We measure heavy weldments and castings for repair shops, and tripods and measuring arms cost us half a day per part. I want us to build our own portal scanner: the part lies on a table, and a laser line scanner hangs on a vertical axis with a wrist. One technician takes it round the part without writing a program. We'd build two a year. Each stands in a customer's hall for some months, then moves on.

Parts weigh up to 200 kg and measure up to 1,000 wide, 800 deep and 750 mm tall. Relative to the part the head needs 1,000 mm lengthwise, 1,500 across and 700 up and down, with the vertical axis at 25 mm/s. The wrist carries 3 kg on an ISO 9409-1-50-4-M6 face. Our clamps fit 14 mm T-slots to DIN 650. Points should be good to 0.2 mm, with targets stuck on the part. Whatever is pushed by hand takes 50 N a hand at most. Each horizontal axis holds 300 N when stopped, and nothing drops or drifts if air or power fails. If the head comes down on somebody, 150 N is the limit.

The halls are dusty and swing by 15 degrees. We get 230 V single phase, 400 W, and air at 6 bar. The bay is 2.8 m across by 2.5 m deep under 3.8 m of headroom. No single lift over 300 kg, and 1,200 kg in all for the trailer. Aim for €40,000 a machine without the scanner. We have a general fabrication and machine shop with a paint booth, and the usual subcontractors for cutting, grinding, castings, plating, mouldings, printed parts and gears.

The designer's answer:

**What has to move, and how easily**

The table with its bearings will weigh about 120 kg, so with a 200 kg part 320 kg moves. The carriage, ram and head come to about 90 kg. A 50 N push gives 320 kg only 0.16 m/s², so friction decides the layout. Plain slides at a friction of 0.15 would need 320 × 9.81 × 0.15 = 470 N. Air bearings need almost nothing, and 6 bar air is there.

**Move the part, not the portal**

A travelling portal would save rail length, but columns, beam and carriage together weigh about 600 kg, nearly twice the loaded table. So the portal stands still and the table runs through it. The table is 1,244 × 910 mm on rails 2,390 long, which gives 1,390 of travel and 2,480 from the rear feet to the front guards. On rails 2,100 long the ram's axis would stop 240 mm short of the table's rear edge, and a part 800 deep would have to be turned round to scan its back.

A granite base of 2.4 × 1.3 × 0.2 m would weigh 1.7 t, more than the trailer takes. The frame is therefore welded steel, bolted together in units.

**Only the vertical axis gets a motor**

Powered horizontal axes would need two more drives, with guarding round 320 kg in motion. At €40,000, and with a technician who steers by eye, they lose. Both float and are led by hand.

The ram weighs about 300 N, too much for a 50 N hand. A counterweight would load the carriage with as much again and could still drop. A Tr20x4 screw holds by itself: its lead angle, atan(4 / 18π) = 4°, is below the 5.7° friction angle at 0.1. A 2,800 rpm brake motor through a 7.5:1 worm gives 2,800 / 7.5 × 4 / 60 = 25 mm/s. Lifting 1,000 N, three times the ram's weight, takes 25 W at the ram, or about 90 W at the motor with 40% in the screw and 70% in the worm. The motor has 180 W. The ram hangs on the screw's lower end, so the screw is in tension and can't buckle.

**A beam that resists twist**

The ram hangs 135 mm in front of the ways, so at the head the beam's twist counts for more than its bending. It is a 300 × 200 × 5 box. The carriage's 880 N at mid-span of 1,510 bends it by 880 × 1,510³ / (48 × 210,000 × 63.8e6) = 0.005 mm. An open H-section of the same plate has less than a thousandth of the box's torsional stiffness, and the lowered head hangs more than a metre below. A solid granite beam of the same size would weigh 340 kg, over the lift limit.

Two ground C45 ways, 130 × 20, lie on seats that are milled and ground after welding. Their 28 studs pass through sleeves, so the nuts don't crush the box.

**Pads, keepers and scales**

Four 50 × 100 pads carry the table. With the part centred, a rear pad takes 320 × 9.81 × 460 / 840 / 2 = 860 N and a front one 710 N. They run almost over the webs of the rail chords. Between legs 670 apart a chord gives 860 × 670³ / (48 × 210,000 × 1.98e6) = 0.013 mm. In front the rails reach 290 mm past their legs, which leaves the column feet clear. With the table right out, its front pads press 255 mm before the last leg and bend the chord by 710 × 255² × (670 + 255) / (3 × 210,000 × 1.98e6) = 0.034 mm. Over the 840 mm between the pads that tilts the top of a part 750 tall by 0.031 mm. The right way guides the table. The left side pads are sprung with 200 N, so the two ways needn't be perfectly parallel.

Keepers lie 0.3 mm below the rail ways' undersides. The read head has a 0.5 mm gap, so a lifting table is caught first.

The carriage hangs on two 200 mm pads on the upper way's top edge, at 90 × 9.81 / 2 = 440 N each. Face pads in front of and behind both ways take the overhang. Magnetic scales read all three linear axes.

**Letting go**

Each clamp is closed by a spring and opened by air, so lost air or a released button stops the axis. The table has a bought caliper of 2,000 N on the right way, which holds 400 N on oiled steel.

The carriage pinches a thin steel band behind the upper way. The band gives up or down to the clamp, so the pads aren't loaded. A 200 N spring on a 211:40 lever gives 1,055 N. Two linings then hold 300 N at a friction of 0.15.

Two absorbers on the table meet the stops at each end of the rails and take 50 J, which is the loaded table at 0.55 m/s.

**Ram, wrist and a soft landing**

The ram is a 125 mm aluminium tube with a flat way of the same alloy along its back. The way slides in four aluminium shoes, 400 apart in height, with steel-backed PTFE strip bonded to their faces and gibs. Each face gets 0.03 mm of play, since 20 mm of this metal grows only 0.007 mm in 15 K. As much acetal would grow 0.034 mm and need 0.05 mm of play for the ram to sink freely, and the lowered head could then move 0.25 mm either way instead of 0.15.

The ram only rests on the screw's foot. If the head meets something, the screw runs on through 8 mm of room. The controller sees ram and worm part by 1 mm and stops.

The wrist has two hand-set joints with friction washers, 6.5 N m in swivel and 3.2 N m in tilt, each with a locking screw. With 10 and 4 N m one hand alone would need 60 to 74 N. Motors there would add mass and price, and targets on the part give the head's attitude anyway.

**Two a year: cut, weld, then machine what matters**

No tooling pays at this volume. Columns, rail frames and carriage are sawn and laser-cut S235, welded and painted. Only the seats of ways, shoes and jack are milled afterwards, and the threads and dowel holes that must line up are cut then too. The ball, collar, stem and nuts are turned. The head's cradle and the table's grip are printed in nylon powder, since their hand shapes would otherwise need a mould or long milling. The table top is 40 mm phenolic laminate with eleven routed T-slots. Pads, the table's caliper, the carriage clamp's cylinder, worm set, motor, screw, absorbers, chains, electrics and scanner are bought.

**Lines, assembly and service**

One chain in a trough behind the beam feeds the carriage. Its 100 mm radius is ten diameters of the motor cable. A second chain feeds the ram. From there the scanner lead and pilot tubes run down inside the tube and through the hollow wrist, whose 14 mm bores pass the lead's straight 10 mm connector. Two coiled lines serve the table.

The ram goes into its shoes on the bench, because lowering it in from above on the beam would take slightly more than 3.8 m. Columns go up first, then beam, rails, table, carriage and ram together, about 90 kg, then jack, wrist and cabinet. Until the jack is in, the ram rests on its lower stop. A key reaches the pads' studs, and the shoes slide out through notches in the carriage's end plates.

**Check against the brief**

- Part size: met. The table is 1,244 × 910, and the raised head clears about 860 mm in any tilt.
- 200 kg: not shown yet. The pads' rated load must be checked against 860 N, and the slotted laminate against the pull of the clamps.
- Travel: met, 1,390 × 1,700 × 800 mm. Lengthwise the ram's axis reaches 885 mm before the table's middle and 505 mm behind it, so a part in the middle has its 1,000.
- Lift speed: met, 25 mm/s.
- 3 kg at the wrist: met while its centre lies within 3.2 / (3 × 9.81) = 109 mm of the tilt axis. The T-slots are to the standard. So are the tool face's holes, recess and pin. Its flange is 76 mm across at the friction washer, 13 too wide for the standard, so the front is turned down to 63.
- 0.2 mm: to be tested. The shoes' play can move the lowered head by about 0.15 mm either way, 0.3 mm in all. The off-centre hanging load should keep the ram on one side of that play, and the targets must correct the rest. If they don't, the gibs must be sprung.
- 50 N a hand: to be tested on table and carriage, where wipers, chains and coiled lines drag more than the air film. The wrist takes 24 N a hand with two hands and 48 N with one, to be checked at the handles with a spring balance.
- Holding 300 N: to be tested. The clamps give it at their own level, but the same push on the lowered head, 1,396 mm below the band, also tips the carriage. A lower edge pad then gets 300 × 1,396 / 220 − 440 = 1,460 N, and its 18 × 100 face gives at most 1,080 N at 6 bar, so it sets down on its way. So does the top pad on the other side, with 2,340 N on a face that gives at most 2,160 N. The top and edge pads must be set further apart or made larger before release.
- Loss of air or power: springs, self-locking screw and brake hold; to be tested.
- 150 N on a person: missed. The ram rests with its own weight, about 300 N. The lift therefore runs only while a pendant key is held. Constant-force springs from carriage to ram, on the screw's side so that the load still hangs off-centre, must carry 200 N of it, which leaves 100 N; whether the ram still sinks freely has to be tested. Room for their drums has yet to be worked out beside the jack and its motor, with 800 mm of pull clear of the screw and the ram's chain.
- 400 W: to be tested. The motor at full load draws about 300 W, scanner and controller 40 W. Brake, contactors, motion controller and the losses of inverter and power supply have yet to be added up.
- Dust and 15 degrees: to be tested. Felt wipers guard only the carriage's front and top pads; the table's pads have none. The unguarded pads need wipers too. Over 700 mm and 15 K the aluminium under the ram's scale grows about 0.13 mm more than a steel part, so the ram needs a temperature sensor and a correction, which aren't in the model yet.
- Bay: met, about 2.32 × 2.48 m. Headroom: met, about 3.36 m with the ram up, and less while carriage and ram are lifted onto the beam.
- Heaviest lift: met by estimate, the beam at about 250 kg.
- Total mass: met by estimate, 960 to 1,070 kg, to be weighed.
- Moving on: dowels place the beam again, but the rails have only bolts with play. How they are set square in each hall has to be worked out.
- €40,000: not costed. Hand-led axes, welded plate and bought units serve it, but parts and hours must be priced before the first order.

The model that follows doesn't yet have the ram's constant-force springs and temperature sensor, the further wipers, or the carriage's larger or wider-set pads. They must be added before its release.

design.py (build123d, millimetres) builds the pieces and their assembly, and ends with product, the parts list, where each made piece names the folder of its shop programs. Its other words: bodies: what moves as one, the first standing still; joins: how the copies of a body hold; joints: a tree, each at 0 in the pose drawn; stops: copies that meet at the end of a range; loops: pins that close a linkage; couples: gears, screws, belts and cables; followers: pushed along until they touch; cables: drawn only; order: each copy with the way it comes from, and how far; show: about six seconds of the product at work; along: threaded on before the wire is fixed; pushed: stays until it is moved on; slings: cloth or cord fast to two bodies; carries: the load of its use; yearly: how many are made in a year; spec: the ratings, loads, sizes and flows of such a product; drives: what moves each axis; tools: tool points with their payload; unit: two parts of one bought reducer or screw. Part 1 of 5:

FILE: design.py
"""Portal scanning robot: a table (X) and a carriage (Y) that float on air and are led by hand, a screw-lifted ram (Z) and a hand-set ball wrist (C, B)."""
import math
from collections import defaultdict

from build123d import *


UP, DOWN, RIGHT, LEFT, BACK, FRONT = (0, 0, 1), (0, 0, -1), (1, 0, 0), (-1, 0, 0), (0, 1, 0), (0, -1, 0)
SIDES = (-1, 1)
CLEAR = {3: 3.4, 4: 4.5, 5: 5.5, 6: 6.6, 8: 9, 10: 11, 12: 13.5, 16: 17.5}
LEAD_IN, WASHER_T = 0.5, 1.6
PRESS = 0.02  # a dowel's hole and a bearing's seat are so much under size
FILM = 0.05  # pads, whose air film is 0.006, are drawn so far from their ways
SHOE_PLAY = 0.03  # shoes and gibs are set on a feeler strip
FLANGE, WEB = 8, 5

# Columns: x about a post's middle, y from the front edge of the front post
COLUMN_X, COLUMN_Y = 755, 60
POST_W, POST_D, POST_PITCH = 180, 175, 530
COLUMN_D = POST_PITCH + POST_D
FOOT_Z, FOOT_T, FOOT_W = 10, 16, 380
POST_Z = FOOT_Z + FOOT_T
CAP_T, CAP_TOP = 12, 1620
POST_H = CAP_TOP - CAP_T - POST_Z
FOOT_STUDS = [(x, y) for x in (-166, 166) for y in (-62, 62)]
CAP_BOLTS = [(x, y) for x in (-60, 60) for y in (40, COLUMN_D - 40)]
CAP_DOWELS, CAP_WINDOW = [(0, 40), (0, COLUMN_D - 40)], (130, 310)
HAUNCH_T, HAUNCH_FRONT, HAUNCH_REAR = 8, 263, 158
STRAP_W, STRAP_T, STRAP_L, STRAP_Y = 40, 8, 530, 355
STRAP_HOLES, STRAP_EARTH, STRAP_ZS = (200, 440), 510, (430, 950, 1225)
TRAY_CLIP_Z = 1560
WEB_HOLE, WEB_HOLE_Z, WEB_HOLE_XS = 3.5, 1385, (-5, 5)
SPACER_T, SPACER_W, SPACER_Z, SPACER_H = 15, 80, 40, 360
SPACER_BOLT_Y, SPACER_BOLT_ZS = 30, (85, 295)

# Rail frames: x outward from the web, y from the frame's middle
RAIL_X, RAIL_Y, RAIL_L = 605, 15, 2390
RAIL_H, LEG_PITCH = 90, 670  # side of the H-section
LEG_YS = [(k - 1.5) * LEG_PITCH for k in range(4)]
LEG_SHIFT = 145  # the legs stand so far behind the rail's middle, clear of the column feet
TIE_Z, CHORD_Z, CHORD_TOP = 113, 322, 402
RAIL_FOOT_L, RAIL_STUD = 150, 80
WAY_T, RAIL_WAY_W, RAIL_WAY_X = 20, 150, -30
RAIL_TOP = CHORD_TOP + WAY_T
WAY_EDGE = RAIL_X + RAIL_WAY_X - RAIL_WAY_W / 2
RAIL_SCREWS = [(k - 4.5) * 250 for k in range(10)]
RAIL_HOLE, RAIL_HEAD, RAIL_SEAT = 10, 15, 9  # a way shifts 1 to either side, to be set straight
STOP_W, STOP_L, STOP_H, STOP_R, STOP_SCREWS = 40, 35, 58, 3, (17, 43)
GUARD_L, GUARD_T, GUARD_DROP, GUARD_LAP = 180, 30, 37, 13  # its lap ends short of the lift pads when the jaws meet the stops
HOSE_D, LEAD_D = 10, 5  # the table's two coiled lines: its air, and the lead of its read head
CLIPS, CLIP_LEGS = {HOSE_D: "Cable clip", LEAD_D: "Small clip"}, 1.6
CLIP_REACH, CLIP_RISE = {d: d / 2 + 8.5 for d in CLIPS}, {d: d / 2 + 2.3 for d in CLIPS}  # from a P-clip's line to its screw and to its seat
COIL_Y, RAIL_CLIP_X = {HOSE_D: 330, LEAD_D: 410}, 25  # where the coiled lines leave the left rail

# Magnetic scales of X, Y and Z
TAPE_W, TAPE_T, TAPE_SPARE, READ_GAP = 10, 1, 50, 0.5
READ_L, READ_W, READ_H, READ_SEAT, READ_SCREWS = 36, 14, 12, 7.5, (-12, 12)
READ_RISE = TAPE_T + READ_GAP + READ_H  # from a way to the seat of its read head
X_TAPE_X, Y_TAPE_Y, Z_TAPE_X = 48, 6, 20  # from the left rail way's inner edge, the lower beam way's face and the ram's axis
Y_READ_X, Z_READ_Z, READ_LUG_EDGE = -90, 1835, 8

# Table
TABLE_W, TABLE_D, TABLE_T, TABLE_Y, TABLE_TOP = 1244, 910, 40, 680, 515
TABLE_Z = TABLE_TOP - TABLE_T
SLOT_COUNT, SLOT_PITCH = 11, 80
SLOT_W, SLOT_HEAD_W, SLOT_HEAD_H, SLOT_DEPTH = 14, 24, 10, 24  # T-slot DIN 650 - 14
TUBE_W, TUBE_H, TUBE_WALL, TUBE_R = 80, 40, 6, 9  # subframe
SIDE_TUBE_X, CROSS_YS, TABLE_SCREW_XS, TABLE_SCREW_SEAT = 545, (480, 720, 960), (-380, 0, 380), 22
CROSS_L = 2 * SIDE_TUBE_X - TUBE_W
CORNER_YS, CORNER_W, CORNER_T, CORNER_X = (220, 1060), 80, 20, (-44, 140)
KEEPER_GAP = 0.3  # if the table lifts, the keepers meet the ways before the read head meets its tape
JAW_L, JAW_LEG, JAW_KEEPER, JAW_STRIKER, JAW_BOTTOM = 60, (-38, -15), (35, -WAY_T - KEEPER_GAP), (85, -WAY_T - READ_RISE), -48
JAW_TOP = TABLE_Z - CORNER_T - RAIL_TOP
JAW_SCREWS = [(sum(JAW_LEG) / 2, y) for y in (-20, 20)]
JAW_BOSS, X_ABSORBER_AT, X_OVERRUN = (57, -62), (71, -48), 15  # a shock absorber in each jaw brakes the table over the last 15 to a stop
X_ABSORBER_D, X_ABSORBER_L, X_ABSORBER_STROKE = 14, 80, 16
LIFT_PAD_X, KEY_HOLE = 112, 8  # a key reaches each pad's stud
CARTRIDGE_D, CARTRIDGE_ENDS = 20, (16, 56)  # the right way guides the table; the left side pads are sprung
CALIPER_X, CALIPER_W, CALIPER_SCREWS = 432, 60, (-20, 20)
CALIPER_SHOE, CALIPER_SHOE_X, CALIPER_STROKE = (24, 50, 4), 16, 0.5
COIL_CLIP_X = {HOSE_D: -110, LEAD_D: -280}
GRIP_X, GRIP_Z, GRIP_L, GRIP_H, GRIP_REACH, GRIP_BUTTON = 148, 502, 124, 22, 47, -28
GRIP_SCREWS, GRIP_SEAT = (-52, 52), 20
MANIFOLD, MANIFOLD_AT, CHECK_VALVE_H, MANIFOLD_SCREWS = (45, 40, 27), (28, 20), 20, [(x, y) for x in (-16, 16) for y in (-13, 13)]
MANIFOLD_DUCTS, DUCT_D = [(-6, 0), (6, 0)], 4.5  # through the corner plate
X_REACH = RAIL_L / 2 - STOP_L - X_OVERRUN
X_RANGE = (RAIL_Y - X_REACH - CORNER_YS[0] + JAW_L / 2, RAIL_Y + X_REACH - CORNER_YS[1] - JAW_L / 2)

# Beam
BEAM_WAY_L, BEAM_WAY_W, BEAM_Z, WAY_SPREAD = 2230, 130, 1835, 150
BEAM_TOP_EDGE = BEAM_Z + WAY_SPREAD + BEAM_WAY_W / 2
BEAM_LOW_EDGE = 2 * BEAM_Z - BEAM_TOP_EDGE
BOX_L, BOX_H, BOX_D, BOX_WALL, BOX_R = 2010, 300, 200, 5, 10  # depth
SEAT_W, SEAT_T, SEAT_SPREAD = 50, 10, 110
LEDGE_W, LEDGE_H, LEDGE_RELIEF = 10, 5, (4, 1)  # the two ledges are milled in one setting and keep the ways parallel
SLEEVE_D, SLEEVE_PROUD = 16, 2  # a sleeve leads each stud of the ways through the box
BOX_Y, BOX_TOP = WAY_T + SEAT_T, BEAM_Z + BOX_H / 2
WAY_SCREWS = [(k - 6.5) * 150 for k in range(14)]
BASE_T, RIB_T, RIB_X, RIB_H = 16, 6, 30, 210
KEEL_T, GUSSET_T, GUSSET_L, GUSSET_D, BOX_END_T = 6, 5, 465, 330, 4
BEAM_STOP_X, BEAM_STOP_D, BEAM_STOP_H, BEAM_STOP_SEAT = 1101, 22, 38, 28
TROUGH_L, TROUGH_T, TROUGH_XS = 1900, 2, (-900, -300, 300, 900)
TROUGH, TROUGH_Y, TROUGH_Z, TROUGH_SCREW_Z = (80, 60, 30), BOX_Y + BOX_D, 1855, 45  # width, wall and lip; it carries the chain behind the box
DUST_TRAY, DUST_TRAY_Y, DUST_TRAY_SCREW_Y = (84, 95, 20), 62, 42  # its wall keeps the clamp's dust from the way
BAND_L, BAND_W, BAND_T, BAND_Y, BAND_Z, BAND_SCREWS = 2226, 25, 0.5, 119, 2074, (-6, 6)
BRACKET_X, BRACKET_T, BRACKET_FOOT, BRACKET_SCREWS = 1085, 20, 20, (55, 105)  # behind the ways' ends; screws from the free edge
ABSORBER_AT, ABSORBER_L, ABSORBER_STROKE, ABSORBER_CAP = (27, -30), 62, 15, 6  # from a way's back and free edge

# Carriage: x about the ram's axis
RAM_X, RAM_Y = 240, -135
PAD_D, PAD_X, PAD_ZS, PAD_SEAT, PAD_PLATE_T = 50, 145, (1650, 2016), 21, 12
EDGE_PAD_X, EDGE_PAD_L, TOP_PAD_L, THIN_NUT = 110, 100, 200, 6  # the two top pads carry the carriage
TOP_PAD_H = 20  # a deep steel body keeps so long a pad flat under its ball
PAD_PIN, PAD_SLOT, PAD_PIN_GAP = 5, (8, 5.5), 2  # a dowel in a slot in its back keeps each top and bottom pad in line with the way's edge
PAD_PINS = {"Top pad": (70, 12, 24), "Edge pad": (30, 7, 32)}  # stud to slot, face to the slot's floor, and length of the dowel
END_T, CARRIAGE_Z, CARRIAGE_TOP, CARRIAGE_W = 15, 1578, 2088, 450
CARRIAGE_H = CARRIAGE_TOP - CARRIAGE_Z - 2 * END_T
CARRIAGE_MID = (CARRIAGE_Z + CARRIAGE_TOP) / 2
BACK_PLATE_W, UPRIGHT, UPRIGHT_X = 360, 60, 145
BACK_PLATE_Y = -PAD_SEAT - PAD_PLATE_T
CARRIAGE_FRONT, CARRIAGE_REAR = BACK_PLATE_Y - UPRIGHT, WAY_T + PAD_SEAT
STOP_TONGUE, NOTCH_Y = 116, -52
HOOK_W, HOOK_SCREWS = 56, (-15, 15)
HOOK_REACH = PAD_ZS[0] - CARRIAGE_Z - END_T / 2
TIE_ROD_AT, TIE_ROD_L = (213, -62), 540
SHOE_H, SHOE_SPREAD, SHOE_X, SHOE_SCREW_X, COVER_SCREW_X, SHOE_SCREW_Z = 70, 200, 60, 100, 130, 20
COVER_T, COVER_X = 10, (62, 138)
SHOE_SEAT_T, SHOE_SEAT_X, SHOE_HOLE = 5, (62, 110), 7.5  # a shoe is pushed up to the strip on the way's edge, then screwed tight
GIB_W, GIB_T, GIB_SCREW_X, GIB_SOCKET, GIB_WEAR = 20, 24, 69, 3, 1  # the cover stops a gib that backs off by 0.5
STRIP_W, EDGE_STRIP_W, STRIP_T = 15, 9, 2  # slide strips on the shoes and gibs
SENSORS, TRIP_D, TRIP_LEADS = [(45, 1790), (-45, 1880)], 22, (-25, 5)  # upper and lower limit of Z; the upper one leaves room for a finger over the tab
ARM_W, ARM_T, ARM_SCREWS = 60, 6, [(x, y) for x in (-18, 18) for y in (-15, 22)]
Y_REACH = BEAM_STOP_X - BEAM_STOP_D / 2 - ABSORBER_STROKE - CARRIAGE_W / 2
Y_RANGE = (-Y_REACH - RAM_X, Y_REACH - RAM_X)
WIPER_T = 8
SUPPORT_AT, SUPPORT_W, SUPPORT_H, SUPPORT_RUNGS = (-97, -17), 52, 100, (60, 74)
SPLITTER_AT, SPLITTER_SCREWS = (-155, 1708), (-30, 30)
VALVE_AT, VALVE_SCREWS = (-152, -70), (-12, 12)
FILTER_AT, SWITCH_AT = (-126, -75), (178, -70)
CARRIAGE_EARTH = (-55, 15)

# Clamp of Y: a spring cylinder lifts the lever, whose jaw pinches the band against the jaw of the lugs; the pivot lies level with the band
CYLINDER_AT, CYLINDER_Z, CYLINDER_H, CYLINDER_W, CYLINDER_SCREW = (-185, -132), 1832, 130, 75, 28
SHELF_T, LEVER_T, LEVER_H, LEVER_Z = 10, 10, 26, 2108
LEVER_PIVOT_Y, LUG_T, SHIM_T, LUG_PLAY = 79, 8, 0.5, 0.02
CLAMP_STROKE, CYLINDER_STROKE, LINING, CLAMP_JAW = 3, 10, (30, 25, 3), (32, 28, 6)
COUPLING_D, COUPLING_H, COUPLING_Z = 28, 34, 1968

# Ram: about its own axis
RAM_D, RAM_BORE, RAM_SEAT, RAM_L, RAM_Z = 125, 109, 110, 1750, 1044  # length
RAM_WAY_W, RAM_WAY_T, RAM_WAY_Z, RAM_WAY_L = 150, 10, 1064, 1720
SADDLE_W, SADDLE_H, SADDLE_T, SADDLE_ZS, SADDLE_SCREWS = 50, 40, 4, [1130 + 200 * k for k in range(9)], (-10, 10)
RAM_WAY_Y = RAM_D / 2 + SADDLE_T
Z_TRAVEL = 800
Z_RANGE = (CARRIAGE_Z - RAM_WAY_Z - Z_TRAVEL, CARRIAGE_Z - RAM_WAY_Z)
TAB_T, TAB_D, TAB_TONGUE, TAB_SCREWS = 6, 32, 60, (-25, 25)
WAY_LEAD_IN = 1.5
RAM_STOP, RAM_STOP_SCREWS = (100, 20, 30), (-35, 35)
RAM_STOP_Z = CARRIAGE_TOP - Z_RANGE[0] + RAM_STOP[2] / 2
RAM_CAP_T, RAM_CAP_PCD, GROMMET_D = 5, 117, 25
PLUG_D, PLUG_L, PLUG_THREAD, PLUG_R = 10, 30, 6, 66  # M8x1 connectors of the scanner's lead, IEC 61076-2-104; one pair lies on the cap
COLLAR_SCREW_Z = 12

# Lift: the screw stands 45 degrees round the ram; in the jack x points away from the ram and the motor lies along -y
SCREW_ANGLE, SCREW_R, SCREW_D, SCREW_LEAD, SCREW_L = -45, 110, 20, 4, 1100
FOOT_BLOCK_Z, FOOT_BLOCK_H, FOOT_BLOCK_W, FOOT_BLOCK_X, FOOT_SADDLE_H = 1280, 44, 40, (86, 128), 56
FOOT_SCREWS = [(y, z) for y in (-12, 12) for z in (-13, 13)]
FOOT_BORE, FOOT_LIFT, FOOT_SEAT_H = 15, 8, 7  # the ram hangs on a spherical washer, and lifts off it if the head meets something
FOOT_SLOT, FOOT_PIN, FOOT_PIN_L, FOOT_PIN_DROP = (8, 16), 5, 24, 4
JACK_Z, WORM_X, WORM_RATIO, WHEEL_D, WHEEL_H = 1905, 32, 7.5, 45, 16
JACK_X, JACK_HALF, JACK_BOTTOM, JACK_TOP, JACK_ROOM = (-40, 52), 35, -36, 24, 50  # inside
NUT_D, NUT_ENDS, NUT_SHOULDER, NUT_PIN_R, KEY_W = 30, (-40, 43), 4, 12.5, 5
THRUST_D, THRUST_H, SEAL_D, SEAL_H, BUSH_D, BUSH_H, END_FLOAT = 47, 11, 40, 7, 34, 10, 0.1
JACK_COVER_T, JACK_COVER_PCD, SAFETY_H, WEAR_GAP = 17, 59, 12, 1
JACK_SCREWS = [(x, s * y) for x, y in ((-28, 24), (14, 28)) for s in SIDES]
ADAPTER_SCREWS = [(13, 14), (13, -14), (0, -25)]
ADAPTER_D, ADAPTER_T, MOTOR_PCD, MOTOR_SPIGOT = 90, 16, 75, 60  # IEC 63 B14
WORM_SEATS, ENCODER_SCREWS = (-26, 24), [(-15, -9), (-15, 9)]
MAGNET_D, MAGNET_H = 10, 3
ANVIL_BORE, O_RING_CORD, O_RING_SEAT_H = 17, 1.5, 1.2  # a press sleeve reaches the worm's tip bearing here; the encoder shuts the bore on an O-ring
MOTOR_W, MOTOR_L, COWL_L = 104, 260, 112
JACK_PLATE_T, JACK_RIB_T, JACK_RIB_X = 12, 8, 160

# Wrist: z from the tube's end; the ball's pieces lie along the B axis, z toward the head
COLLAR_D, COLLAR_T, COLLAR_H, COLLAR_SEATS = 118, 14, 40, (9, 30)  # inside
NECK_D, NECK_T, FRICTION_T, FRICTION_BORE = 76, 13, 1, 56
STEM_D, STEM_BORE, STEM_TOP, STEM_FLAT, STEM_PCD = 25, 14, 57, 10, 44
BEARING_D, BEARING_H, SPRING_H, TILT_SPRING_H = 37, 7, 2.59, 2.73
JOURNAL_R = (STEM_D - 0.03) / 2  # the inner rings slide, so that the springs reach the friction washers
BALL_R, BALL_TOP, BALL_FACE, BALL_REAR, BALL_ROOM = 62, 52, 45, -48, 56
BALL_Z = RAM_Z - COLLAR_T - FRICTION_T - NECK_T - BALL_TOP
PIVOT_SEAT, PIVOT_END, TOOL_FACE = 29, 8, 62
TOOL_D, TOOL_STEP, TOOL_PCD, TOOL_RECESS, TOOL_PIN = 63, 7, 50, 31.5, 6  # ISO 9409-1-50-4-M6
ROLL, B_SWING, B_PIN_R, B_PIN = 12, 90, 24, 6
PIN_L, PIN_SEAT, LOCK_L, LOCK_GAP = 14, 8.5, 16, 0.3  # the locking screws stand released
FINGER_T, FINGER_R, FINGER_ANGLE = 6, 33, 8
RING_T, RING_R, RING_SLOT_R, RING_PIN, CUT_PLAY = 6, (35, 53), 44, 8, 0.3  # stops of C
LOST_MOTION = 2 * FINGER_ANGLE
CRADLE_W, CRADLE_H, CRADLE_T = 112, 78, 10
HANDLE_X, HANDLE_Z, HANDLE_D, HANDLE_L, BUTTON_Y = 67, 56, 23, 108, 32
SCANNER, SCANNER_SCREWS = (98, 68, 40), [(x, y) for x in (-28, 28) for y in (-27, 27)]
SCANNER_SOCKET, ELBOW_H, ELBOW_L = (32, SCANNER[1] / 2, 32), 14, 18

# Energy chains
CHAIN_H, CHAIN_LINK, CHAIN_WALL = 18, 25, 2.5
Z_CHAIN_W, Z_CHAIN_X, Z_CHAIN_YS, Z_CHAIN_BEND = 26, -96, (-140, -225), 1675
Z_CHAIN_END = CARRIAGE_MID + SHOE_SPREAD
Y_CHAIN_W, Y_CHAIN_Y, Y_CHAIN_R, Y_CHAIN_BEND = 46, 272, 100, 570  # ten diameters of the motor's cable

# Cabinet: x from its back wall, y from its front wall, z from its floor
CABINET, CABINET_WALL, CABINET_AT = (210, 400, 600), 1.5, (-COLUMN_X - POST_W / 2 - STRAP_T, 150, 390)
GASKET_T, GASKET_GAP, GASKET_W = 4.2, 3, 6
DOOR_T, DOOR_RIM, DOOR_SCREWS = 15, 24, [(y, z) for y in (10, 390) for z in (100, 500)]
CONTROLS = {"Stop button": (-98, 517), "Selector": (-98, 319), "Start button": (-166, 517), "Key switch": (-166, 451), "Emergency stop": (-166, 319)}
GLANDS = [(-x, y) for y in (260, 330) for x in (45, 75, 105)]
FLOOR_GLANDS = {"scale": ("Small gland", (-60, 260)), "earth": ("Small gland", (-60, 340)), "data": ("Data socket", (-120, 260))}
GLAND_KINDS = ["Gland", "Gland", "Gland", "Mains plug", "Gland", "Small gland"]
PANEL_X, PANEL_T, PANEL, PANEL_SCREWS = -13, 2, (350, 550), [(y, z) for y in (45, 355) for z in (75, 525)]  # inside
DIN_Y, DIN_L, DIN_ZS, DIN_SCREWS = 215, 290, (480, 120), (-135, 135)
MODULES = {"Isolator": (36, 85, 70), "Breaker": (36, 85, 75), "Power supply": (40, 110, 115), "Safety relay": (23, 100, 115), "Contactor": (45, 80, 90),
           "Motion controller": (100, 90, 75), "Terminal row": (130, 70, 50), "Inverter": (72, 145, 130), "Scanner controller": (110, 145, 110)}  # width, height, depth
DIN_ROWS = [["Isolator", "Breaker", "Power supply", "Safety relay", "Contactor", "Contactor"], ["Motion controller", "Terminal row"]]
DRIVERS, DRIVER_Z, DRIVER_SCREWS = [("Inverter", 125), ("Scanner controller", 250)], 290, (-82, 82)
EARTH_AT, DOOR_EARTH, FLOOR_EARTH, CLINCH_HOLE = (60, 45), (110, 70), (-150, 70), 5.4
TRAY_ZS = (1090, 2400)
PENDANT_AT, PENDANT_ANGLE = (-935, -125, 31), -58


# ---------------------------------------------------------------- features

def on(point, z=UP, x=None):
    """The place whose z axis, and x axis if given, point that way."""
    return Plane(point, x_dir=x, z_dir=z).location


def at(place, points):
    return [tuple((place * Pos(p)).position) for p in points]


def polar(r, angle):
    return r * math.cos(math.radians(angle)), r * math.sin(math.radians(angle))


def circle(d, count, start=45):
    return [polar(d / 2, start + 360 * k / count) for k in range(count)]


def level(z, points):
    return [(x, y, z) for x, y in points]


def block(xs, ys, zs, mode=Mode.ADD):
    with Locations((sum(xs) / 2, sum(ys) / 2, sum(zs) / 2)):
        Box(abs(xs[1] - xs[0]), abs(ys[1] - ys[0]), abs(zs[1] - zs[0]), mode=mode)


def half(size):
    return -size / 2, size / 2


def boss(d, length, along, points, mode=Mode.ADD):
    with Locations(*[on(p, along) for p in points]):
        Cylinder(d / 2, length, align=(Align.CENTER, Align.CENTER, Align.MIN), mode=mode)


def bore(d, depth, along, points):
    boss(d, depth, along, points, Mode.SUBTRACT)


def countersink(m, depth, along, points):
    """A through hole for an ISO 10642 screw."""
    bore(CLEAR[m], depth, along, points)
    with Locations(*[on(p, along) for p in points]):
        Cone(1.12 * m, 0.5 * m, 0.62 * m, align=(Align.CENTER, Align.CENTER, Align.MIN), mode=Mode.SUBTRACT)


def lead_in(d, along, point):
    with Locations(on(point, along)):
        Cone(d / 2 + LEAD_IN, d / 2, LEAD_IN, align=(Align.CENTER, Align.CENTER, Align.MIN), mode=Mode.SUBTRACT)


def outline(corners, plane=Plane.XY):
    """A sketch through its corners; a third number is the radius of the arc that arrives there."""
    with BuildSketch() as sketch:
        with BuildLine():
            for a, b in zip(corners, corners[1:] + corners[:1]):
                RadiusArc(a[:2], b[:2], b[2]) if len(b) > 2 else Line(a[:2], b[:2])
        make_face()
    face = sketch.face()
    return plane * (face if face.normal_at().Z > 0 else -face)


def slab(w, h, r, plane=Plane.XY):
    with BuildSketch(plane) as sketch:
        RectangleRounded(w, h, r)
    return sketch.sketch


def hexagon(flats, z):
    with BuildSketch(Plane.XY.offset(z)) as sketch:
        RegularPolygon(flats / 2, 6, major_radius=False)
    return sketch.sketch


def spin(profile, mode=Mode.ADD):
    """Turns a profile of (radius, z) about the z axis."""
    revolve(outline(profile, Plane.XZ), Axis.Z, mode=mode)


def mirrored(corners):
    """The whole outline from its right half."""
    return corners + [(-x, y) for x, y in corners[::-1]]


def flat(length, width, thickness, holes=()):
    """A flat bar along x, lying on z = 0, with through holes (diameter, places)."""
    with BuildPart() as bar:
        block(half(length), half(width), (0, thickness))
        for d, points in holes:
            bore(d, thickness, UP, level(0, points))
    return bar.part


def plate(corners, thickness, holes=()):
    with BuildPart() as cut:
        extrude(outline(corners), thickness)
        for d, points in holes:
            bore(d, thickness, UP, level(0, points))
    return cut.part


def box_tube(length, w, h, wall, r):
    """A hollow section along x, about its middle."""
    end = Plane.YZ.offset(-length / 2)
    extrude(slab(w, h, r, end), length)
    extrude(slab(w - 2 * wall, h - 2 * wall, r - wall, end), length, mode=Mode.SUBTRACT)


def ring(inside, outside, height):
    with BuildPart() as part:
        boss(outside, height, UP, [(0, 0, 0)])
        bore(inside, height, UP, [(0, 0, 0)])
    return part.part


ORIGIN = [(0, 0, 0)]


# ---------------------------------------------------------------- columns

def make_column_foot():
    with BuildPart() as foot:
        extrude(slab(FOOT_W, POST_D, 8), FOOT_T)
        bore(16, FOOT_T, UP, level(0, FOOT_STUDS))
    return foot.part


def make_post_flange():
    return flat(POST_H, POST_D, FLANGE)


def make_post_inner_flange():
    return flat(POST_H, POST_D, FLANGE, [(CLEAR[10], [(z - POST_Z - POST_H / 2, POST_D / 2 - SPACER_BOLT_Y) for z in SPACER_BOLT_ZS])])


def make_post_web():
    return flat(POST_H, POST_W - 2 * FLANGE, WEB, [(WEB_HOLE, [(WEB_HOLE_Z - POST_Z - POST_H / 2, x) for x in WEB_HOLE_XS])])


def make_column_cap():
    edge = POST_W / 2 + HAUNCH_T
    with BuildPart() as cap:
        block((-edge, edge), (0, COLUMN_D), (0, CAP_T))
        extrude(slab(*CAP_WINDOW, 20, Plane((0, COLUMN_D / 2, 0))), CAP_T, mode=Mode.SUBTRACT)
        bore(CLEAR[16], CAP_T, UP, level(0, CAP_BOLTS))
        bore(10 - PRESS, CAP_T, UP, level(0, CAP_DOWELS))
    return cap.part


HAUNCH = [(0, 0), (0, -HAUNCH_FRONT), (POST_D + 60, -HAUNCH_FRONT), (POST_PITCH, -HAUNCH_REAR), (COLUMN_D, -HAUNCH_REAR), (COLUMN_D, 0)]


def make_haunch():
    return plate(HAUNCH, HAUNCH_T)


def make_tray_haunch():
    return plate(HAUNCH, HAUNCH_T, [(8, [(STRAP_HOLES[1], TRAY_CLIP_Z - POST_Z - POST_H)])])


def make_strap():
    return flat(STRAP_L, STRAP_W, STRAP_T, [(8, [(y - STRAP_Y, 0) for y in STRAP_HOLES]), (5, [(STRAP_EARTH - STRAP_Y, 0)])])


# ---------------------------------------------------------------- rail frames

LEG_H = CHORD_Z - POST_Z
RAIL_POCKET = RAIL_H - 2 * FLANGE
STOP_Y = (RAIL_L - STOP_L) / 2
RAIL_CLIP_Y = {d: RAIL_Y - COIL_Y[d] - CLIP_REACH[d] for d in CLIPS}


def make_rail_foot():
    with BuildPart() as foot:
        block((-RAIL_H / 2, RAIL_FOOT_L - RAIL_H / 2), half(RAIL_H), (0, FOOT_T))
        fillet(foot.edges().filter_by(Axis.Z).group_by(Axis.X)[-1], 12)
        bore(12, FOOT_T, UP, [(RAIL_STUD, 0, 0)])
    return foot.part


def make_leg_flange():
    return flat(LEG_H, RAIL_H, FLANGE)


def make_leg_web():
    return flat(LEG_H, RAIL_POCKET, WEB)


def make_tie_flange():
    """Coped at both ends, to reach the legs' webs."""
    shoulder, tip, tongue = (LEG_PITCH - RAIL_H) / 2, (LEG_PITCH - WEB) / 2, RAIL_POCKET / 2 - 0.5
    return plate(mirrored([(shoulder, -RAIL_H / 2), (shoulder, -tongue), (tip, -tongue), (tip, tongue), (shoulder, tongue), (shoulder, RAIL_H / 2)]), FLANGE)


def make_tie_web():
    return flat(LEG_PITCH - WEB, RAIL_POCKET, WEB)


def make_chord_sole():
    return flat(RAIL_L, RAIL_H, FLANGE, [(5, [(y, -RAIL_CLIP_X) for y in RAIL_CLIP_Y.values()])])


def make_chord_web():
    height = CHORD_TOP - CHORD_Z - 2 * FLANGE
    return flat(RAIL_L, height, WEB, [(CLEAR[8], [(s * STOP_Y, z - height / 2) for s in SIDES for z in STOP_SCREWS])])


def make_chord_top():
    """Its top, the seat of the way, is milled and ground once the frame is welded."""
    return flat(RAIL_L, RAIL_H, FLANGE, [(8, [(y, -RAIL_WAY_X) for y in RAIL_SCREWS])])


def make_spacer_plate():
    return flat(SPACER_H, SPACER_W, SPACER_T, [(10, [(z - SPACER_Z - SPACER_H / 2, SPACER_W / 2 - SPACER_BOLT_Y) for z in SPACER_BOLT_ZS])])


def make_rail_way():
    with BuildPart() as way:
        block(half(RAIL_L), half(RAIL_WAY_W), (0, WAY_T))
        mouths = [(y, 0, WAY_T) for y in RAIL_SCREWS]
        bore(RAIL_HOLE, WAY_T, DOWN, mouths)
        bore(RAIL_HEAD, RAIL_SEAT, DOWN, mouths)
    return way.part


def rail_stop():
    """A shock absorber of the table meets it, and then the jaw."""
    with BuildPart() as stop:
        block((-STOP_W, 0), half(STOP_L), (0, STOP_H))
        fillet(stop.edges().filter_by(Axis.Y), STOP_R)
        bore(8, 17, LEFT, [(0, 0, z) for z in STOP_SCREWS])
    return stop.part


def make_left_hand_stop():
    return rail_stop()


def make_right_hand_stop():
    return rail_stop()


# ---------------------------------------------------------------- table

SLOT_YS = [(k - (SLOT_COUNT - 1) / 2) * SLOT_PITCH for k in range(SLOT_COUNT)]
TABLE_SCREWS = [(x, y - TABLE_Y) for y in CROSS_YS for x in TABLE_SCREW_XS]


def make_table_top():
    with BuildPart() as top:
        block(half(TABLE_W), half(TABLE_D), (0, TABLE_T))
        with BuildSketch(Plane.YZ):
            with Locations(*[(y, TABLE_T - SLOT_DEPTH) for y in SLOT_YS]):
                Rectangle(SLOT_W, SLOT_DEPTH, align=(Align.CENTER, Align.MIN))
                Rectangle(SLOT_HEAD_W, SLOT_HEAD_H, align=(Align.CENTER, Align.MIN))
        extrude(amount=TABLE_W / 2, both=True, mode=Mode.SUBTRACT)
        bore(CLEAR[6], TABLE_T, UP, level(0, TABLE_SCREWS))
        bore(13, TABLE_T - TABLE_SCREW_SEAT, DOWN, level(TABLE_T, TABLE_SCREWS))
        bore(KEY_HOLE, TABLE_T, UP, [(s * (WAY_EDGE + LIFT_PAD_X), CORNER_YS[1] - TABLE_Y, 0) for s in SIDES])
        bore(5, 18, BACK, [(GRIP_X + x, -TABLE_D / 2, GRIP_Z - TABLE_Z) for x in GRIP_SCREWS])
    return top.part


def make_side_tube():
    with BuildPart() as tube:
        box_tube(CORNER_YS[1] - CORNER_YS[0] - CORNER_W, TUBE_W, TUBE_H, TUBE_WALL, TUBE_R)
    return tube.part


def cross_tube():
    box_tube(CROSS_L, TUBE_W, TUBE_H, TUBE_WALL, TUBE_R)
    bore(6, TUBE_WALL, DOWN, [(x, 0, TUBE_H / 2) for x in TABLE_SCREW_XS])


def make_cross_tube():
    with BuildPart() as tube:
        cross_tube()
    return tube.part


def make_valve_tube():
    """The front cross tube, which carries the table's valve and the ends of its coiled lines."""
    with BuildPart() as tube:
        cross_tube()
        bore(5, TUBE_WALL, BACK, [(x, -TUBE_W / 2, 0) for x in (*VALVE_SCREWS, *COIL_CLIP_X.values())])
    return tube.part


def make_caliper_tube():
    """The rear cross tube."""
    with BuildPart() as tube:
        cross_tube()
        bore(6, TUBE_WALL, UP, [(CALIPER_X, y, -TUBE_H / 2) for y in CALIPER_SCREWS])
    return tube.part


def make_corner_plate():
    """x from the way's inner edge."""
    with BuildPart() as corner:
        block(CORNER_X, half(CORNER_W), (0, CORNER_T))
        countersink(10, CORNER_T, DOWN, level(CORNER_T, JAW_SCREWS))
        bore(12, CORNER_T, UP, [(LIFT_PAD_X, 0, 0)])
        with Locations(MANIFOLD_AT):
            bore(CLEAR[5], CORNER_T, UP, level(0, MANIFOLD_SCREWS))
            bore(DUCT_D, CORNER_T, UP, level(0, MANIFOLD_DUCTS))
    return corner.part


X_ABSORBER_MOUTH = (X_ABSORBER_AT[0], -JAW_L / 2, X_ABSORBER_AT[1])


def jaw(stud):
    """Carries a side pad and a shock absorber, and keeps the table on the way; x from the way's inner edge, z from its top."""
    (back, face), (keeper_x, keeper_z), (striker_x, striker_z), (boss_x, boss_z) = JAW_LEG, JAW_KEEPER, JAW_STRIKER, JAW_BOSS
    extrude(outline([(back, JAW_TOP), (back, JAW_BOTTOM), (boss_x, JAW_BOTTOM), (boss_x, boss_z), (striker_x, boss_z), (striker_x, striker_z), (keeper_x, striker_z),
                     (keeper_x, keeper_z), (face, keeper_z), (face, JAW_TOP)], Plane.XZ), JAW_L / 2, both=True)
    bore(10, 22, DOWN, level(JAW_TOP, JAW_SCREWS))
    bore(X_ABSORBER_D, JAW_L, BACK, [X_ABSORBER_MOUTH])
    bore(stud, face - back, RIGHT, [(back, 0, -WAY_T / 2)])


def make_jaw():
    with BuildPart() as body:
        jaw(12)
    return body.part


def make_spring_jaw():
    with BuildPart() as body:
        jaw(CARTRIDGE_D)
        bore(4, JAW_STRIKER[1] - JAW_BOTTOM, UP, [(X_TAPE_X, y, JAW_BOTTOM) for y in READ_SCREWS])
    return body.part


def make_table_grip():
    """Its button frees the table's caliper; z from the table's front edge, y upward."""
    with BuildPart() as grip:
        extrude(slab(GRIP_L, GRIP_H, 7), GRIP_REACH)
        fillet(grip.edges().group_by(Axis.Z)[-1], 2)
        extrude(slab(GRIP_L - 40, 2 * (GRIP_REACH - GRIP_H), 8, Plane.XZ), GRIP_H, both=True, mode=Mode.SUBTRACT)
        mouths = [(x, 0, GRIP_REACH) for x in GRIP_SCREWS]
        bore(CLEAR[5], GRIP_REACH, DOWN, mouths)
        bore(10, GRIP_REACH - GRIP_SEAT, DOWN, mouths)
        bore(10.4, 19, DOWN, [(GRIP_BUTTON, 0, GRIP_REACH)])
        bore(9, GRIP_H, FRONT, [(GRIP_BUTTON, 0, GRIP_REACH - 13)])  # way of the pilot tubes
    return grip.part


# ---------------------------------------------------------------- beam

BOX_MID = BOX_Y + BOX_D / 2
Y_CHAIN_SCREWS = [(-12, Y_CHAIN_Y - TROUGH_Y + s * 15) for s in SIDES]
WAY_SCREW_ROWS = [(x, s * SEAT_SPREAD) for x in WAY_SCREWS for s in SIDES]


def make_beam_box():
    with BuildPart() as box:
        box_tube(BOX_L, BOX_D, BOX_H, BOX_WALL, BOX_R)
        bore(CLEAR[8], BOX_WALL, BACK, [(x, -BOX_D / 2, z) for x, z in WAY_SCREW_ROWS])
        bore(SLEEVE_D + 0.25, BOX_WALL, FRONT, [(x, BOX_D / 2, z) for x, z in WAY_SCREW_ROWS])
        bore(5, BOX_WALL, DOWN, [(x, DUST_TRAY_Y + DUST_TRAY_SCREW_Y - BOX_MID, BOX_H / 2) for x in TROUGH_XS])
        bore(5, BOX_WALL, FRONT, [(x, BOX_D / 2, TROUGH_Z + TROUGH_SCREW_Z - BEAM_Z) for x in TROUGH_XS])
    return box.part


def make_screw_sleeve():
    return ring(CLEAR[8], SLEEVE_D, BOX_D - BOX_WALL + SLEEVE_PROUD)


def make_box_end():
    with BuildPart() as end:
        extrude(slab(BOX_D - BOX_WALL, BOX_H - BOX_WALL, BOX_R - BOX_WALL / 2), BOX_END_T)
    return end.part


def make_way_seat():
    with BuildPart() as seat:
        block(half(BOX_L), (-SEAT_W / 2 - LEDGE_W, SEAT_W / 2), (0, SEAT_T + LEDGE_H))
        block(half(BOX_L), half(SEAT_W), (SEAT_T, SEAT_T + LEDGE_H), Mode.SUBTRACT)
        block(half(BOX_L), (-SEAT_W / 2, LEDGE_RELIEF[0] - SEAT_W / 2), (SEAT_T - LEDGE_RELIEF[1], SEAT_T), Mode.SUBTRACT)
        bore(CLEAR[8], SEAT_T, UP, [(x, 0, 0) for x in WAY_SCREWS])
    return seat.part


def make_beam_base():
    return plate(mirrored([(POST_W / 2, 0), (POST_W / 2, COLUMN_D)]), BASE_T, [(16, CAP_BOLTS), (10.02, CAP_DOWELS)])


KEEL_H = BEAM_Z - BOX_H / 2 - CAP_TOP


def make_beam_rib():
    back, seat = BOX_Y + BOX_D - COLUMN_Y, KEEL_H - BASE_T
    return plate([(0, 0), (COLUMN_D - 80, 0), (COLUMN_D - 80, 20), (back + 20, RIB_H), (back, RIB_H), (back, seat), (0, seat)], RIB_T)


def make_keel():
    return flat(2 * COLUMN_X - POST_W, KEEL_H, KEEL_T)


def make_gusset():
    return plate([(0, 0), (GUSSET_L, 0), (GUSSET_L, 10), (10, GUSSET_D), (0, GUSSET_D)], GUSSET_T)


def make_beam_way():
    """The running face is z = 0, the free edge +y."""
    with BuildPart() as way:
        block(half(BEAM_WAY_L), half(BEAM_WAY_W), (0, WAY_T))
        bore(8, 12, DOWN, [(x, SEAT_SPREAD - WAY_SPREAD, WAY_T) for x in WAY_SCREWS])
        bore(8, 12, DOWN, [(s * BRACKET_X, BEAM_WAY_W / 2 - y, WAY_T) for s in SIDES for y in BRACKET_SCREWS])
        bore(8, 15, FRONT, [(s * BEAM_STOP_X, BEAM_WAY_W / 2, WAY_T / 2) for s in SIDES])
    return way.part


BEAM_STOP = [(4.5, 0), (BEAM_STOP_D / 2, 0), (BEAM_STOP_D / 2, BEAM_STOP_H - 1.5), (BEAM_STOP_D / 2 - 1.5, BEAM_STOP_H), (7, BEAM_STOP_H), (7, BEAM_STOP_SEAT), (4.5, BEAM_STOP_SEAT)]


def make_beam_stop():
    with BuildPart() as stop:
        spin(BEAM_STOP)
    return stop.part


def folded_channel(width, wall, lip):
    t = TROUGH_T
    with BuildSketch(Plane.YZ) as section:
        Polygon((0, 0), (width, 0), (width, lip), (width - t, lip), (width - t, t), (t, t), (t, wall), (0, wall), align=None)
        fillet(section.vertices().filter_by(lambda v: abs(v.Y - t) < 0.1), t)
        fillet(section.vertices().filter_by(lambda v: abs(v.Y) < 0.1), 2 * t)
    extrude(section.sketch, TROUGH_L / 2, both=True)


def make_trough():
    with BuildPart() as trough:
        folded_channel(*TROUGH)
        bore(CLEAR[5], TROUGH_T, UP, level(0, Y_CHAIN_SCREWS))
        bore(CLEAR[5], TROUGH_T, BACK, [(x, 0, TROUGH_SCREW_Z) for x in TROUGH_XS])
    return trough.part


def make_dust_tray():
    with BuildPart() as tray:
        folded_channel(*DUST_TRAY)
        bore(CLEAR[5], TROUGH_T, UP, [(x, DUST_TRAY_SCREW_Y, 0) for x in TROUGH_XS])
    return tray.part


def way_bracket(arm):
    """Holds a shock absorber; x from the way's back, y from its free edge; arm is the outline beyond the absorber."""
    heel, throat = -BRACKET_SCREWS[1] - 15, 10 - BRACKET_SCREWS[0]
    extrude(outline([(0, -8), (0, heel), (BRACKET_FOOT, heel), (BRACKET_FOOT, throat), (ABSORBER_AT[0] + 15, throat), *arm, (ABSORBER_AT[0] + 15, -8)]), BRACKET_T)
    bore(12, BRACKET_T, UP, [(*ABSORBER_AT, 0)])
    bore(CLEAR[8], BRACKET_FOOT, RIGHT, [(0, -y, BRACKET_T / 2) for y in BRACKET_SCREWS])


def make_absorber_block():
    with BuildPart() as bracket:
        way_bracket([])
    return bracket.part


def make_band_bracket():
    x, top = BAND_Y - WAY_T, BAND_Z - BEAM_TOP_EDGE
    with BuildPart() as bracket:
        way_bracket([(x + 15, -5), (x + 15, top), (x - 15, top)])
        bore(5, 12, FRONT, [(x + y, top, BRACKET_T / 2) for y in BAND_SCREWS])
    return bracket.part


def make_brake_band():
    """It is drawn taut by the hole in its end while the screws are tightened."""
    with BuildPart() as band:
        with BuildSketch():
            RectangleRounded(BAND_L, BAND_W, 4)
            with Locations(*[(s * BRACKET_X, y) for s in SIDES for y in BAND_SCREWS]):
                SlotOverall(9, CLEAR[5], mode=Mode.SUBTRACT)
            with GridLocations(BAND_L - 20, 0, 2, 1):
                Circle(4, mode=Mode.SUBTRACT)
        extrude(amount=BAND_T)
    return band.part


# ---------------------------------------------------------------- carriage

SHOE_SCREW_ZS = [s * SHOE_SPREAD + t * SHOE_SCREW_Z for s in SIDES for t in SIDES]
TIE_RODS = [(s * TIE_ROD_AT[0], TIE_ROD_AT[1]) for s in SIDES]
EDGE_PADS = [(s * EDGE_PAD_X, WAY_T / 2) for s in SIDES]
BACK_PLATE_STUDS = [(x, z - CARRIAGE_MID) for x, z in [(s * PAD_X, z) for s in SIDES for z in PAD_ZS] + SENSORS]
HOOK_HOLES = [s * PAD_X + x for s in SIDES for x in HOOK_SCREWS]
ARM_CHAIN_SCREWS = [(-12, Y_CHAIN_Y + s * 15) for s in SIDES]


def make_back_plate():
    with BuildPart() as back:
        with BuildSketch():
            Rectangle(BACK_PLATE_W, CARRIAGE_H)
            with GridLocations(0, 290, 1, 2):
                RectangleRounded(110, 120, 20, mode=Mode.SUBTRACT)
        extrude(amount=PAD_PLATE_T)
        bore(12, PAD_PLATE_T, UP, level(0, BACK_PLATE_STUDS))
        bore(6, PAD_PLATE_T, UP, [(s * SHOE_SCREW_X, z, 0) for s in SIDES for z in SHOE_SCREW_ZS])
    return back.part


def upright(side):
    """x is upward, z toward the front."""
    box_tube(CARRIAGE_H, UPRIGHT, UPRIGHT, TUBE_WALL, TUBE_R)
    bore(6, TUBE_WALL, DOWN, [(z, side * (UPRIGHT_X - COVER_SCREW_X), UPRIGHT / 2) for z in SHOE_SCREW_ZS])
    bore(KEY_HOLE, UPRIGHT, DOWN, [(z - CARRIAGE_MID, side * (UPRIGHT_X - PAD_X), UPRIGHT / 2) for z in PAD_ZS])


def make_right_upright():
    with BuildPart() as tube:
        upright(1)
    return tube.part


def make_left_upright():
    with BuildPart() as tube:
        upright(-1)
        bore(4, TUBE_WALL, DOWN, [(SPLITTER_AT[1] + z - CARRIAGE_MID, -UPRIGHT_X - SPLITTER_AT[0], UPRIGHT / 2) for z in SPLITTER_SCREWS])
    return tube.part


def pad_pin_at(pad, side):
    return side * (EDGE_PAD_X - PAD_PINS[pad][0]), WAY_T / 2

def end_plate(rear, pad):
    """Closes the uprights and reaches past the way to the hooks; rear is its outline there. The shoes slide out through its notch."""
    edge, front, inner = CARRIAGE_W / 2, CARRIAGE_FRONT, UPRIGHT_X - UPRIGHT / 2
    notch = [(STOP_TONGUE / 2, NOTCH_Y), (STOP_TONGUE / 2, BACK_PLATE_Y), (inner, BACK_PLATE_Y), (inner, front)]
    extrude(outline(mirrored([*notch, (edge - 30, front), (edge, front + 20), *rear])), END_T)
    bore(CLEAR[6], END_T, UP, level(0, TIE_RODS))
    bore(8, 20, FRONT, [(x, CARRIAGE_REAR, END_T / 2) for x in HOOK_HOLES])
    bore(12, END_T, UP, level(0, EDGE_PADS))
    bore(PAD_PIN - PRESS, END_T, UP, level(0, [pad_pin_at(pad, s) for s in SIDES]))


def make_bottom_plate():
    with BuildPart() as bottom:
        end_plate([(CARRIAGE_W / 2, NOTCH_Y), (PAD_X + HOOK_W / 2 + 2, CARRIAGE_REAR)], "Edge pad")
    return bottom.part


def make_top_plate():
    with BuildPart() as top:
        end_plate([(CARRIAGE_W / 2, CARRIAGE_REAR)], "Top pad")
        bore(8, END_T, UP, level(0, ARM_SCREWS))
        bore(8, 9, DOWN, [(*SWITCH_AT, END_T)])
        bore(5, 9, DOWN, level(END_T, [FILTER_AT, SUPPORT_AT, CARRIAGE_EARTH] + [(VALVE_AT[0], VALVE_AT[1] + y) for y in VALVE_SCREWS]))
    return top.part


def make_hook():
    """Holds a pad against the back of a way; from the row of its screws."""
    with BuildPart() as hook:
        block(half(HOOK_W), (-13, HOOK_REACH + 20), (0, PAD_PLATE_T))
        chamfer(hook.edges().filter_by(Axis.Z).group_by(Axis.Y)[-1], 12)
        countersink(8, PAD_PLATE_T, DOWN, [(x, 0, PAD_PLATE_T) for x in HOOK_SCREWS])
        bore(12, PAD_PLATE_T, UP, [(0, HOOK_REACH, 0)])
    return hook.part


def make_tie_rod():
    with BuildPart() as rod:
        boss(6, TIE_ROD_L, UP, ORIGIN)
    return rod.part


def make_wiper():
    return flat(BEAM_WAY_W - 2, PAD_SEAT, WIPER_T)


def make_edge_wiper():
    return flat(CARRIAGE_TOP - END_T - BEAM_TOP_EDGE, WAY_T, WIPER_T)


RAM_WAY_BACK = RAM_Y + RAM_WAY_Y + RAM_WAY_T
READ_LUG_T, READ_LUG_REACH = BACK_PLATE_Y - RAM_WAY_BACK - READ_RISE, PAD_SEAT + Y_TAPE_Y
SHOE_FACE, GIB_FACE = RAM_WAY_BACK - BACK_PLATE_Y + SHOE_PLAY, RAM_WAY_BACK - RAM_WAY_T - BACK_PLATE_Y - SHOE_PLAY


def make_head_lug():
    """Seat of a read head; from the middle of its screws."""
    return plate(mirrored([(READ_L / 2, -READ_LUG_REACH), (READ_L / 2, READ_LUG_EDGE)]), READ_LUG_T, [(4, [(x, 0) for x in READ_SCREWS])])


def make_shoe_seat():
    """The four are milled to one plane on the welded carriage."""
    with BuildPart() as seat:
        block(SHOE_SEAT_X, half(SHOE_H), (0, SHOE_SEAT_T))
        bore(SHOE_HOLE, SHOE_SEAT_T, UP, [(SHOE_SCREW_X, s * SHOE_SCREW_Z, 0) for s in SIDES])
    return seat.part


def make_shoe():
    """Bears on the back and on an edge of the ram's way; x from the ram's axis, y from the back plate's face."""
    with BuildPart() as shoe:
        block((SHOE_X, UPRIGHT_X - UPRIGHT / 2 - 1), (-UPRIGHT, -SHOE_SEAT_T), half(SHOE_H))
        block((SHOE_X, RAM_WAY_W / 2 + SHOE_PLAY + STRIP_T), (-UPRIGHT, SHOE_FACE + STRIP_T), half(SHOE_H), Mode.SUBTRACT)
        block((SHOE_X, SHOE_X + GIB_W), (-UPRIGHT, GIB_FACE + GIB_WEAR), half(SHOE_H), Mode.SUBTRACT)
        bore(SHOE_HOLE, UPRIGHT, FRONT, [(SHOE_SCREW_X, 0, s * SHOE_SCREW_Z) for s in SIDES])
    return shoe.part


def make_gib():
    """Two set screws in its sockets hold it, and take up play and wear; z from its running face."""
    with BuildPart() as gib:
        block((SHOE_X, SHOE_X + GIB_W), half(SHOE_H), (STRIP_T, GIB_T))
        bore(6.1, GIB_SOCKET, DOWN, [(GIB_SCREW_X, s * SHOE_SCREW_Z, GIB_T) for s in SIDES])
    return gib.part


def make_shoe_cover():
    with BuildPart() as cover:
        block(COVER_X, half(SHOE_H), (0, COVER_T))
        fillet(cover.edges().filter_by(Axis.Z), 4)
        bore(CLEAR[6], COVER_T, UP, [(x, s * SHOE_SCREW_Z, 0) for x in (SHOE_SCREW_X, COVER_SCREW_X) for s in SIDES])
        bore(5, COVER_T, UP, [(-Z_CHAIN_X, 0, 0)])
        bore(6, COVER_T, UP, [(GIB_SCREW_X, s * SHOE_SCREW_Z, 0) for s in SIDES])
    return cover.part


CYLINDER_SCREWS = [(s * CYLINDER_SCREW, t * CYLINDER_SCREW) for s in SIDES for t in SIDES]


def make_cylinder_shelf():
    """From the cylinder's axis."""
    r, back, inner = CYLINDER_W / 2 + 2, CARRIAGE_FRONT - CYLINDER_AT[1], -UPRIGHT_X + UPRIGHT / 2 - TUBE_R - CYLINDER_AT[0]
    return plate([(-r, -r), (r, -r), (inner, 0), (inner, back), (-r, back)], SHELF_T, [(CLEAR[6], CYLINDER_SCREWS)])


LEVER_ARM, LEVER_RISE, LEVER_NOSE, LEVER_HUB = CYLINDER_AT[1] - LEVER_PIVOT_Y, LEVER_Z - BAND_Z, BAND_Y - LEVER_PIVOT_Y, 11
LEVER_BAR, JAW_DEPTH = (LEVER_RISE - LEVER_H / 2, LEVER_RISE + LEVER_H / 2), LINING[2] + CLAMP_JAW[2]


def make_lever_lug():
    """Reaches over the hook and the dust tray's wall, and under the band; from the pivot."""
    foot, heel, (under, over), toe = CARRIAGE_TOP - BAND_Z, CARRIAGE_REAR - 3 - LEVER_PIVOT_Y, LEVER_BAR, LEVER_NOSE + 10
    corners = [(heel - 48, foot), (heel, foot), (heel, under), (-LEVER_HUB, under), (-LEVER_HUB, -JAW_DEPTH - 14), (toe, -JAW_DEPTH - 14), (toe, -JAW_DEPTH), (13, -JAW_DEPTH), (13, over - 16), (-3, over), (heel - 28, over)]
    return plate(corners, LUG_T, [(8 - PRESS, [(0, 0)])])


def make_clamp_lever():
    (under, over), nose, sole = LEVER_BAR, LEVER_NOSE + 10, BAND_T + JAW_DEPTH
    with BuildPart() as lever:
        extrude(outline([(LEVER_ARM - 16, under), (-LEVER_HUB, under), (-LEVER_HUB, 0), (LEVER_HUB, 0, -LEVER_HUB), (LEVER_HUB, sole), (nose, sole), (nose, under), (LEVER_HUB, over), (LEVER_ARM - 16, over)]), LEVER_T)
        bore(8.05, LEVER_T, UP, ORIGIN)
        with BuildSketch():
            with Locations((LEVER_ARM, LEVER_RISE)):
                SlotOverall(11, 8.2)
        extrude(amount=LEVER_T, mode=Mode.SUBTRACT)
    return lever.part


def make_clamp_jaw():
    return flat(*CLAMP_JAW)


COUPLING = [(4, 0), (COUPLING_D / 2 - 1, 0), (COUPLING_D / 2, 1), (COUPLING_D / 2, COUPLING_H - 1), (COUPLING_D / 2 - 1, COUPLING_H), (4, COUPLING_H)]


def make_rod_coupling():
    with BuildPart() as coupling:
        spin(COUPLING)
    return coupling.part


def make_chain_arm():
    return plate(mirrored([(ARM_W / 2, -28), (ARM_W / 2, Y_CHAIN_Y + Y_CHAIN_W / 2 + 2)]), ARM_T, [(CLEAR[8], ARM_SCREWS), (CLEAR[5], ARM_CHAIN_SCREWS)])


JACK = Pos(0, RAM_Y, JACK_Z) * Rot(0, 0, SCREW_ANGLE) * Pos(SCREW_R, 0, 0)  # in the carriage


def from_jack(x, y):
    return tuple((JACK * Pos(x, y)).position)[:2]


def make_jack_plate():
    """Its top is milled square to the shoes' seats on the welded carriage."""
    inner, outer = UPRIGHT_X - UPRIGHT / 2 + TUBE_R, UPRIGHT_X + UPRIGHT / 2 - 2
    corners = [from_jack(JACK_X[0] + 2, 1 - JACK_HALF), from_jack(JACK_X[1], 1 - JACK_HALF), (outer, -190), (outer, CARRIAGE_FRONT), (inner, CARRIAGE_FRONT), from_jack(JACK_X[0] + 2, 2 * JACK_HALF)]
    return plate(corners, JACK_PLATE_T, [(NUT_D + 6, [from_jack(0, 0)]), (CLEAR[6], [from_jack(*p) for p in JACK_SCREWS])])


def make_jack_rib():
    return plate([(0, 0), (-92, 0), (-92, -22), (-14, -60), (0, -60)], JACK_RIB_T)


# ---------------------------------------------------------------- worm jack

THRUST_SEATS = (-WHEEL_H / 2 - THRUST_H, WHEEL_H / 2 + NUT_SHOULDER + THRUST_H + END_FLOAT)
NUT_PINS = circle(2 * NUT_PIN_R, 2, 90)
NUT_JOURNAL, THRUST_ROOM = NUT_D - 0.03, THRUST_D + 1
WORM_BORES = (26 - PRESS, 21 - PRESS / 2)
O_RING_SEAT_D = ANVIL_BORE + 2 * O_RING_CORD


def make_jack_housing():
    mouth = (WORM_X, -JACK_HALF, 0)
    with BuildPart() as housing:
        block(JACK_X, half(2 * JACK_HALF), (JACK_BOTTOM, JACK_TOP))
        bore(JACK_ROOM, JACK_TOP + 13, DOWN, [(0, 0, JACK_TOP)])
        bore(THRUST_ROOM, JACK_TOP - THRUST_SEATS[0], DOWN, [(0, 0, JACK_TOP)])
        bore(BUSH_D, JACK_TOP - JACK_BOTTOM, DOWN, [(0, 0, JACK_TOP)])
        bore(SEAL_D, SEAL_H, UP, [(0, 0, JACK_BOTTOM)])
        for d, end in ((WORM_BORES[0], WORM_SEATS[0]), (23, WORM_SEATS[1]), (WORM_BORES[1], WORM_SEATS[1] + 5), (ANVIL_BORE, JACK_HALF)):
            bore(d, JACK_HALF + end, BACK, [mouth])
        bore(O_RING_SEAT_D, O_RING_SEAT_H, FRONT, [(WORM_X, JACK_HALF, 0)])
        lead_in(JACK_ROOM, DOWN, (0, 0, JACK_TOP))
        lead_in(SEAL_D, UP, (0, 0, JACK_BOTTOM))
        lead_in(WORM_BORES[0], BACK, mouth)
        bore(4, 10, DOWN, level(JACK_TOP, circle(JACK_COVER_PCD, 4)))
        bore(6, 10, UP, level(JACK_BOTTOM, JACK_SCREWS))
        bore(CLEAR[5], 2 * JACK_HALF, BACK, [(WORM_X + x, -JACK_HALF, z) for x, z in ADAPTER_SCREWS])
        bore(9.5, JACK_HALF, FRONT, [(WORM_X + x, JACK_HALF, z) for x, z in ADAPTER_SCREWS])
        bore(4, 8, FRONT, [(WORM_X + x, JACK_HALF, z) for x, z in ENCODER_SCREWS])
        bore(6, JACK_X[1] - WORM_X, LEFT, [(JACK_X[1], 0, 0)])  # grease nipple
    return housing.part


COVER_TOP, COVER_SPIGOT = JACK_TOP + JACK_COVER_T, (JACK_ROOM - 0.05) / 2
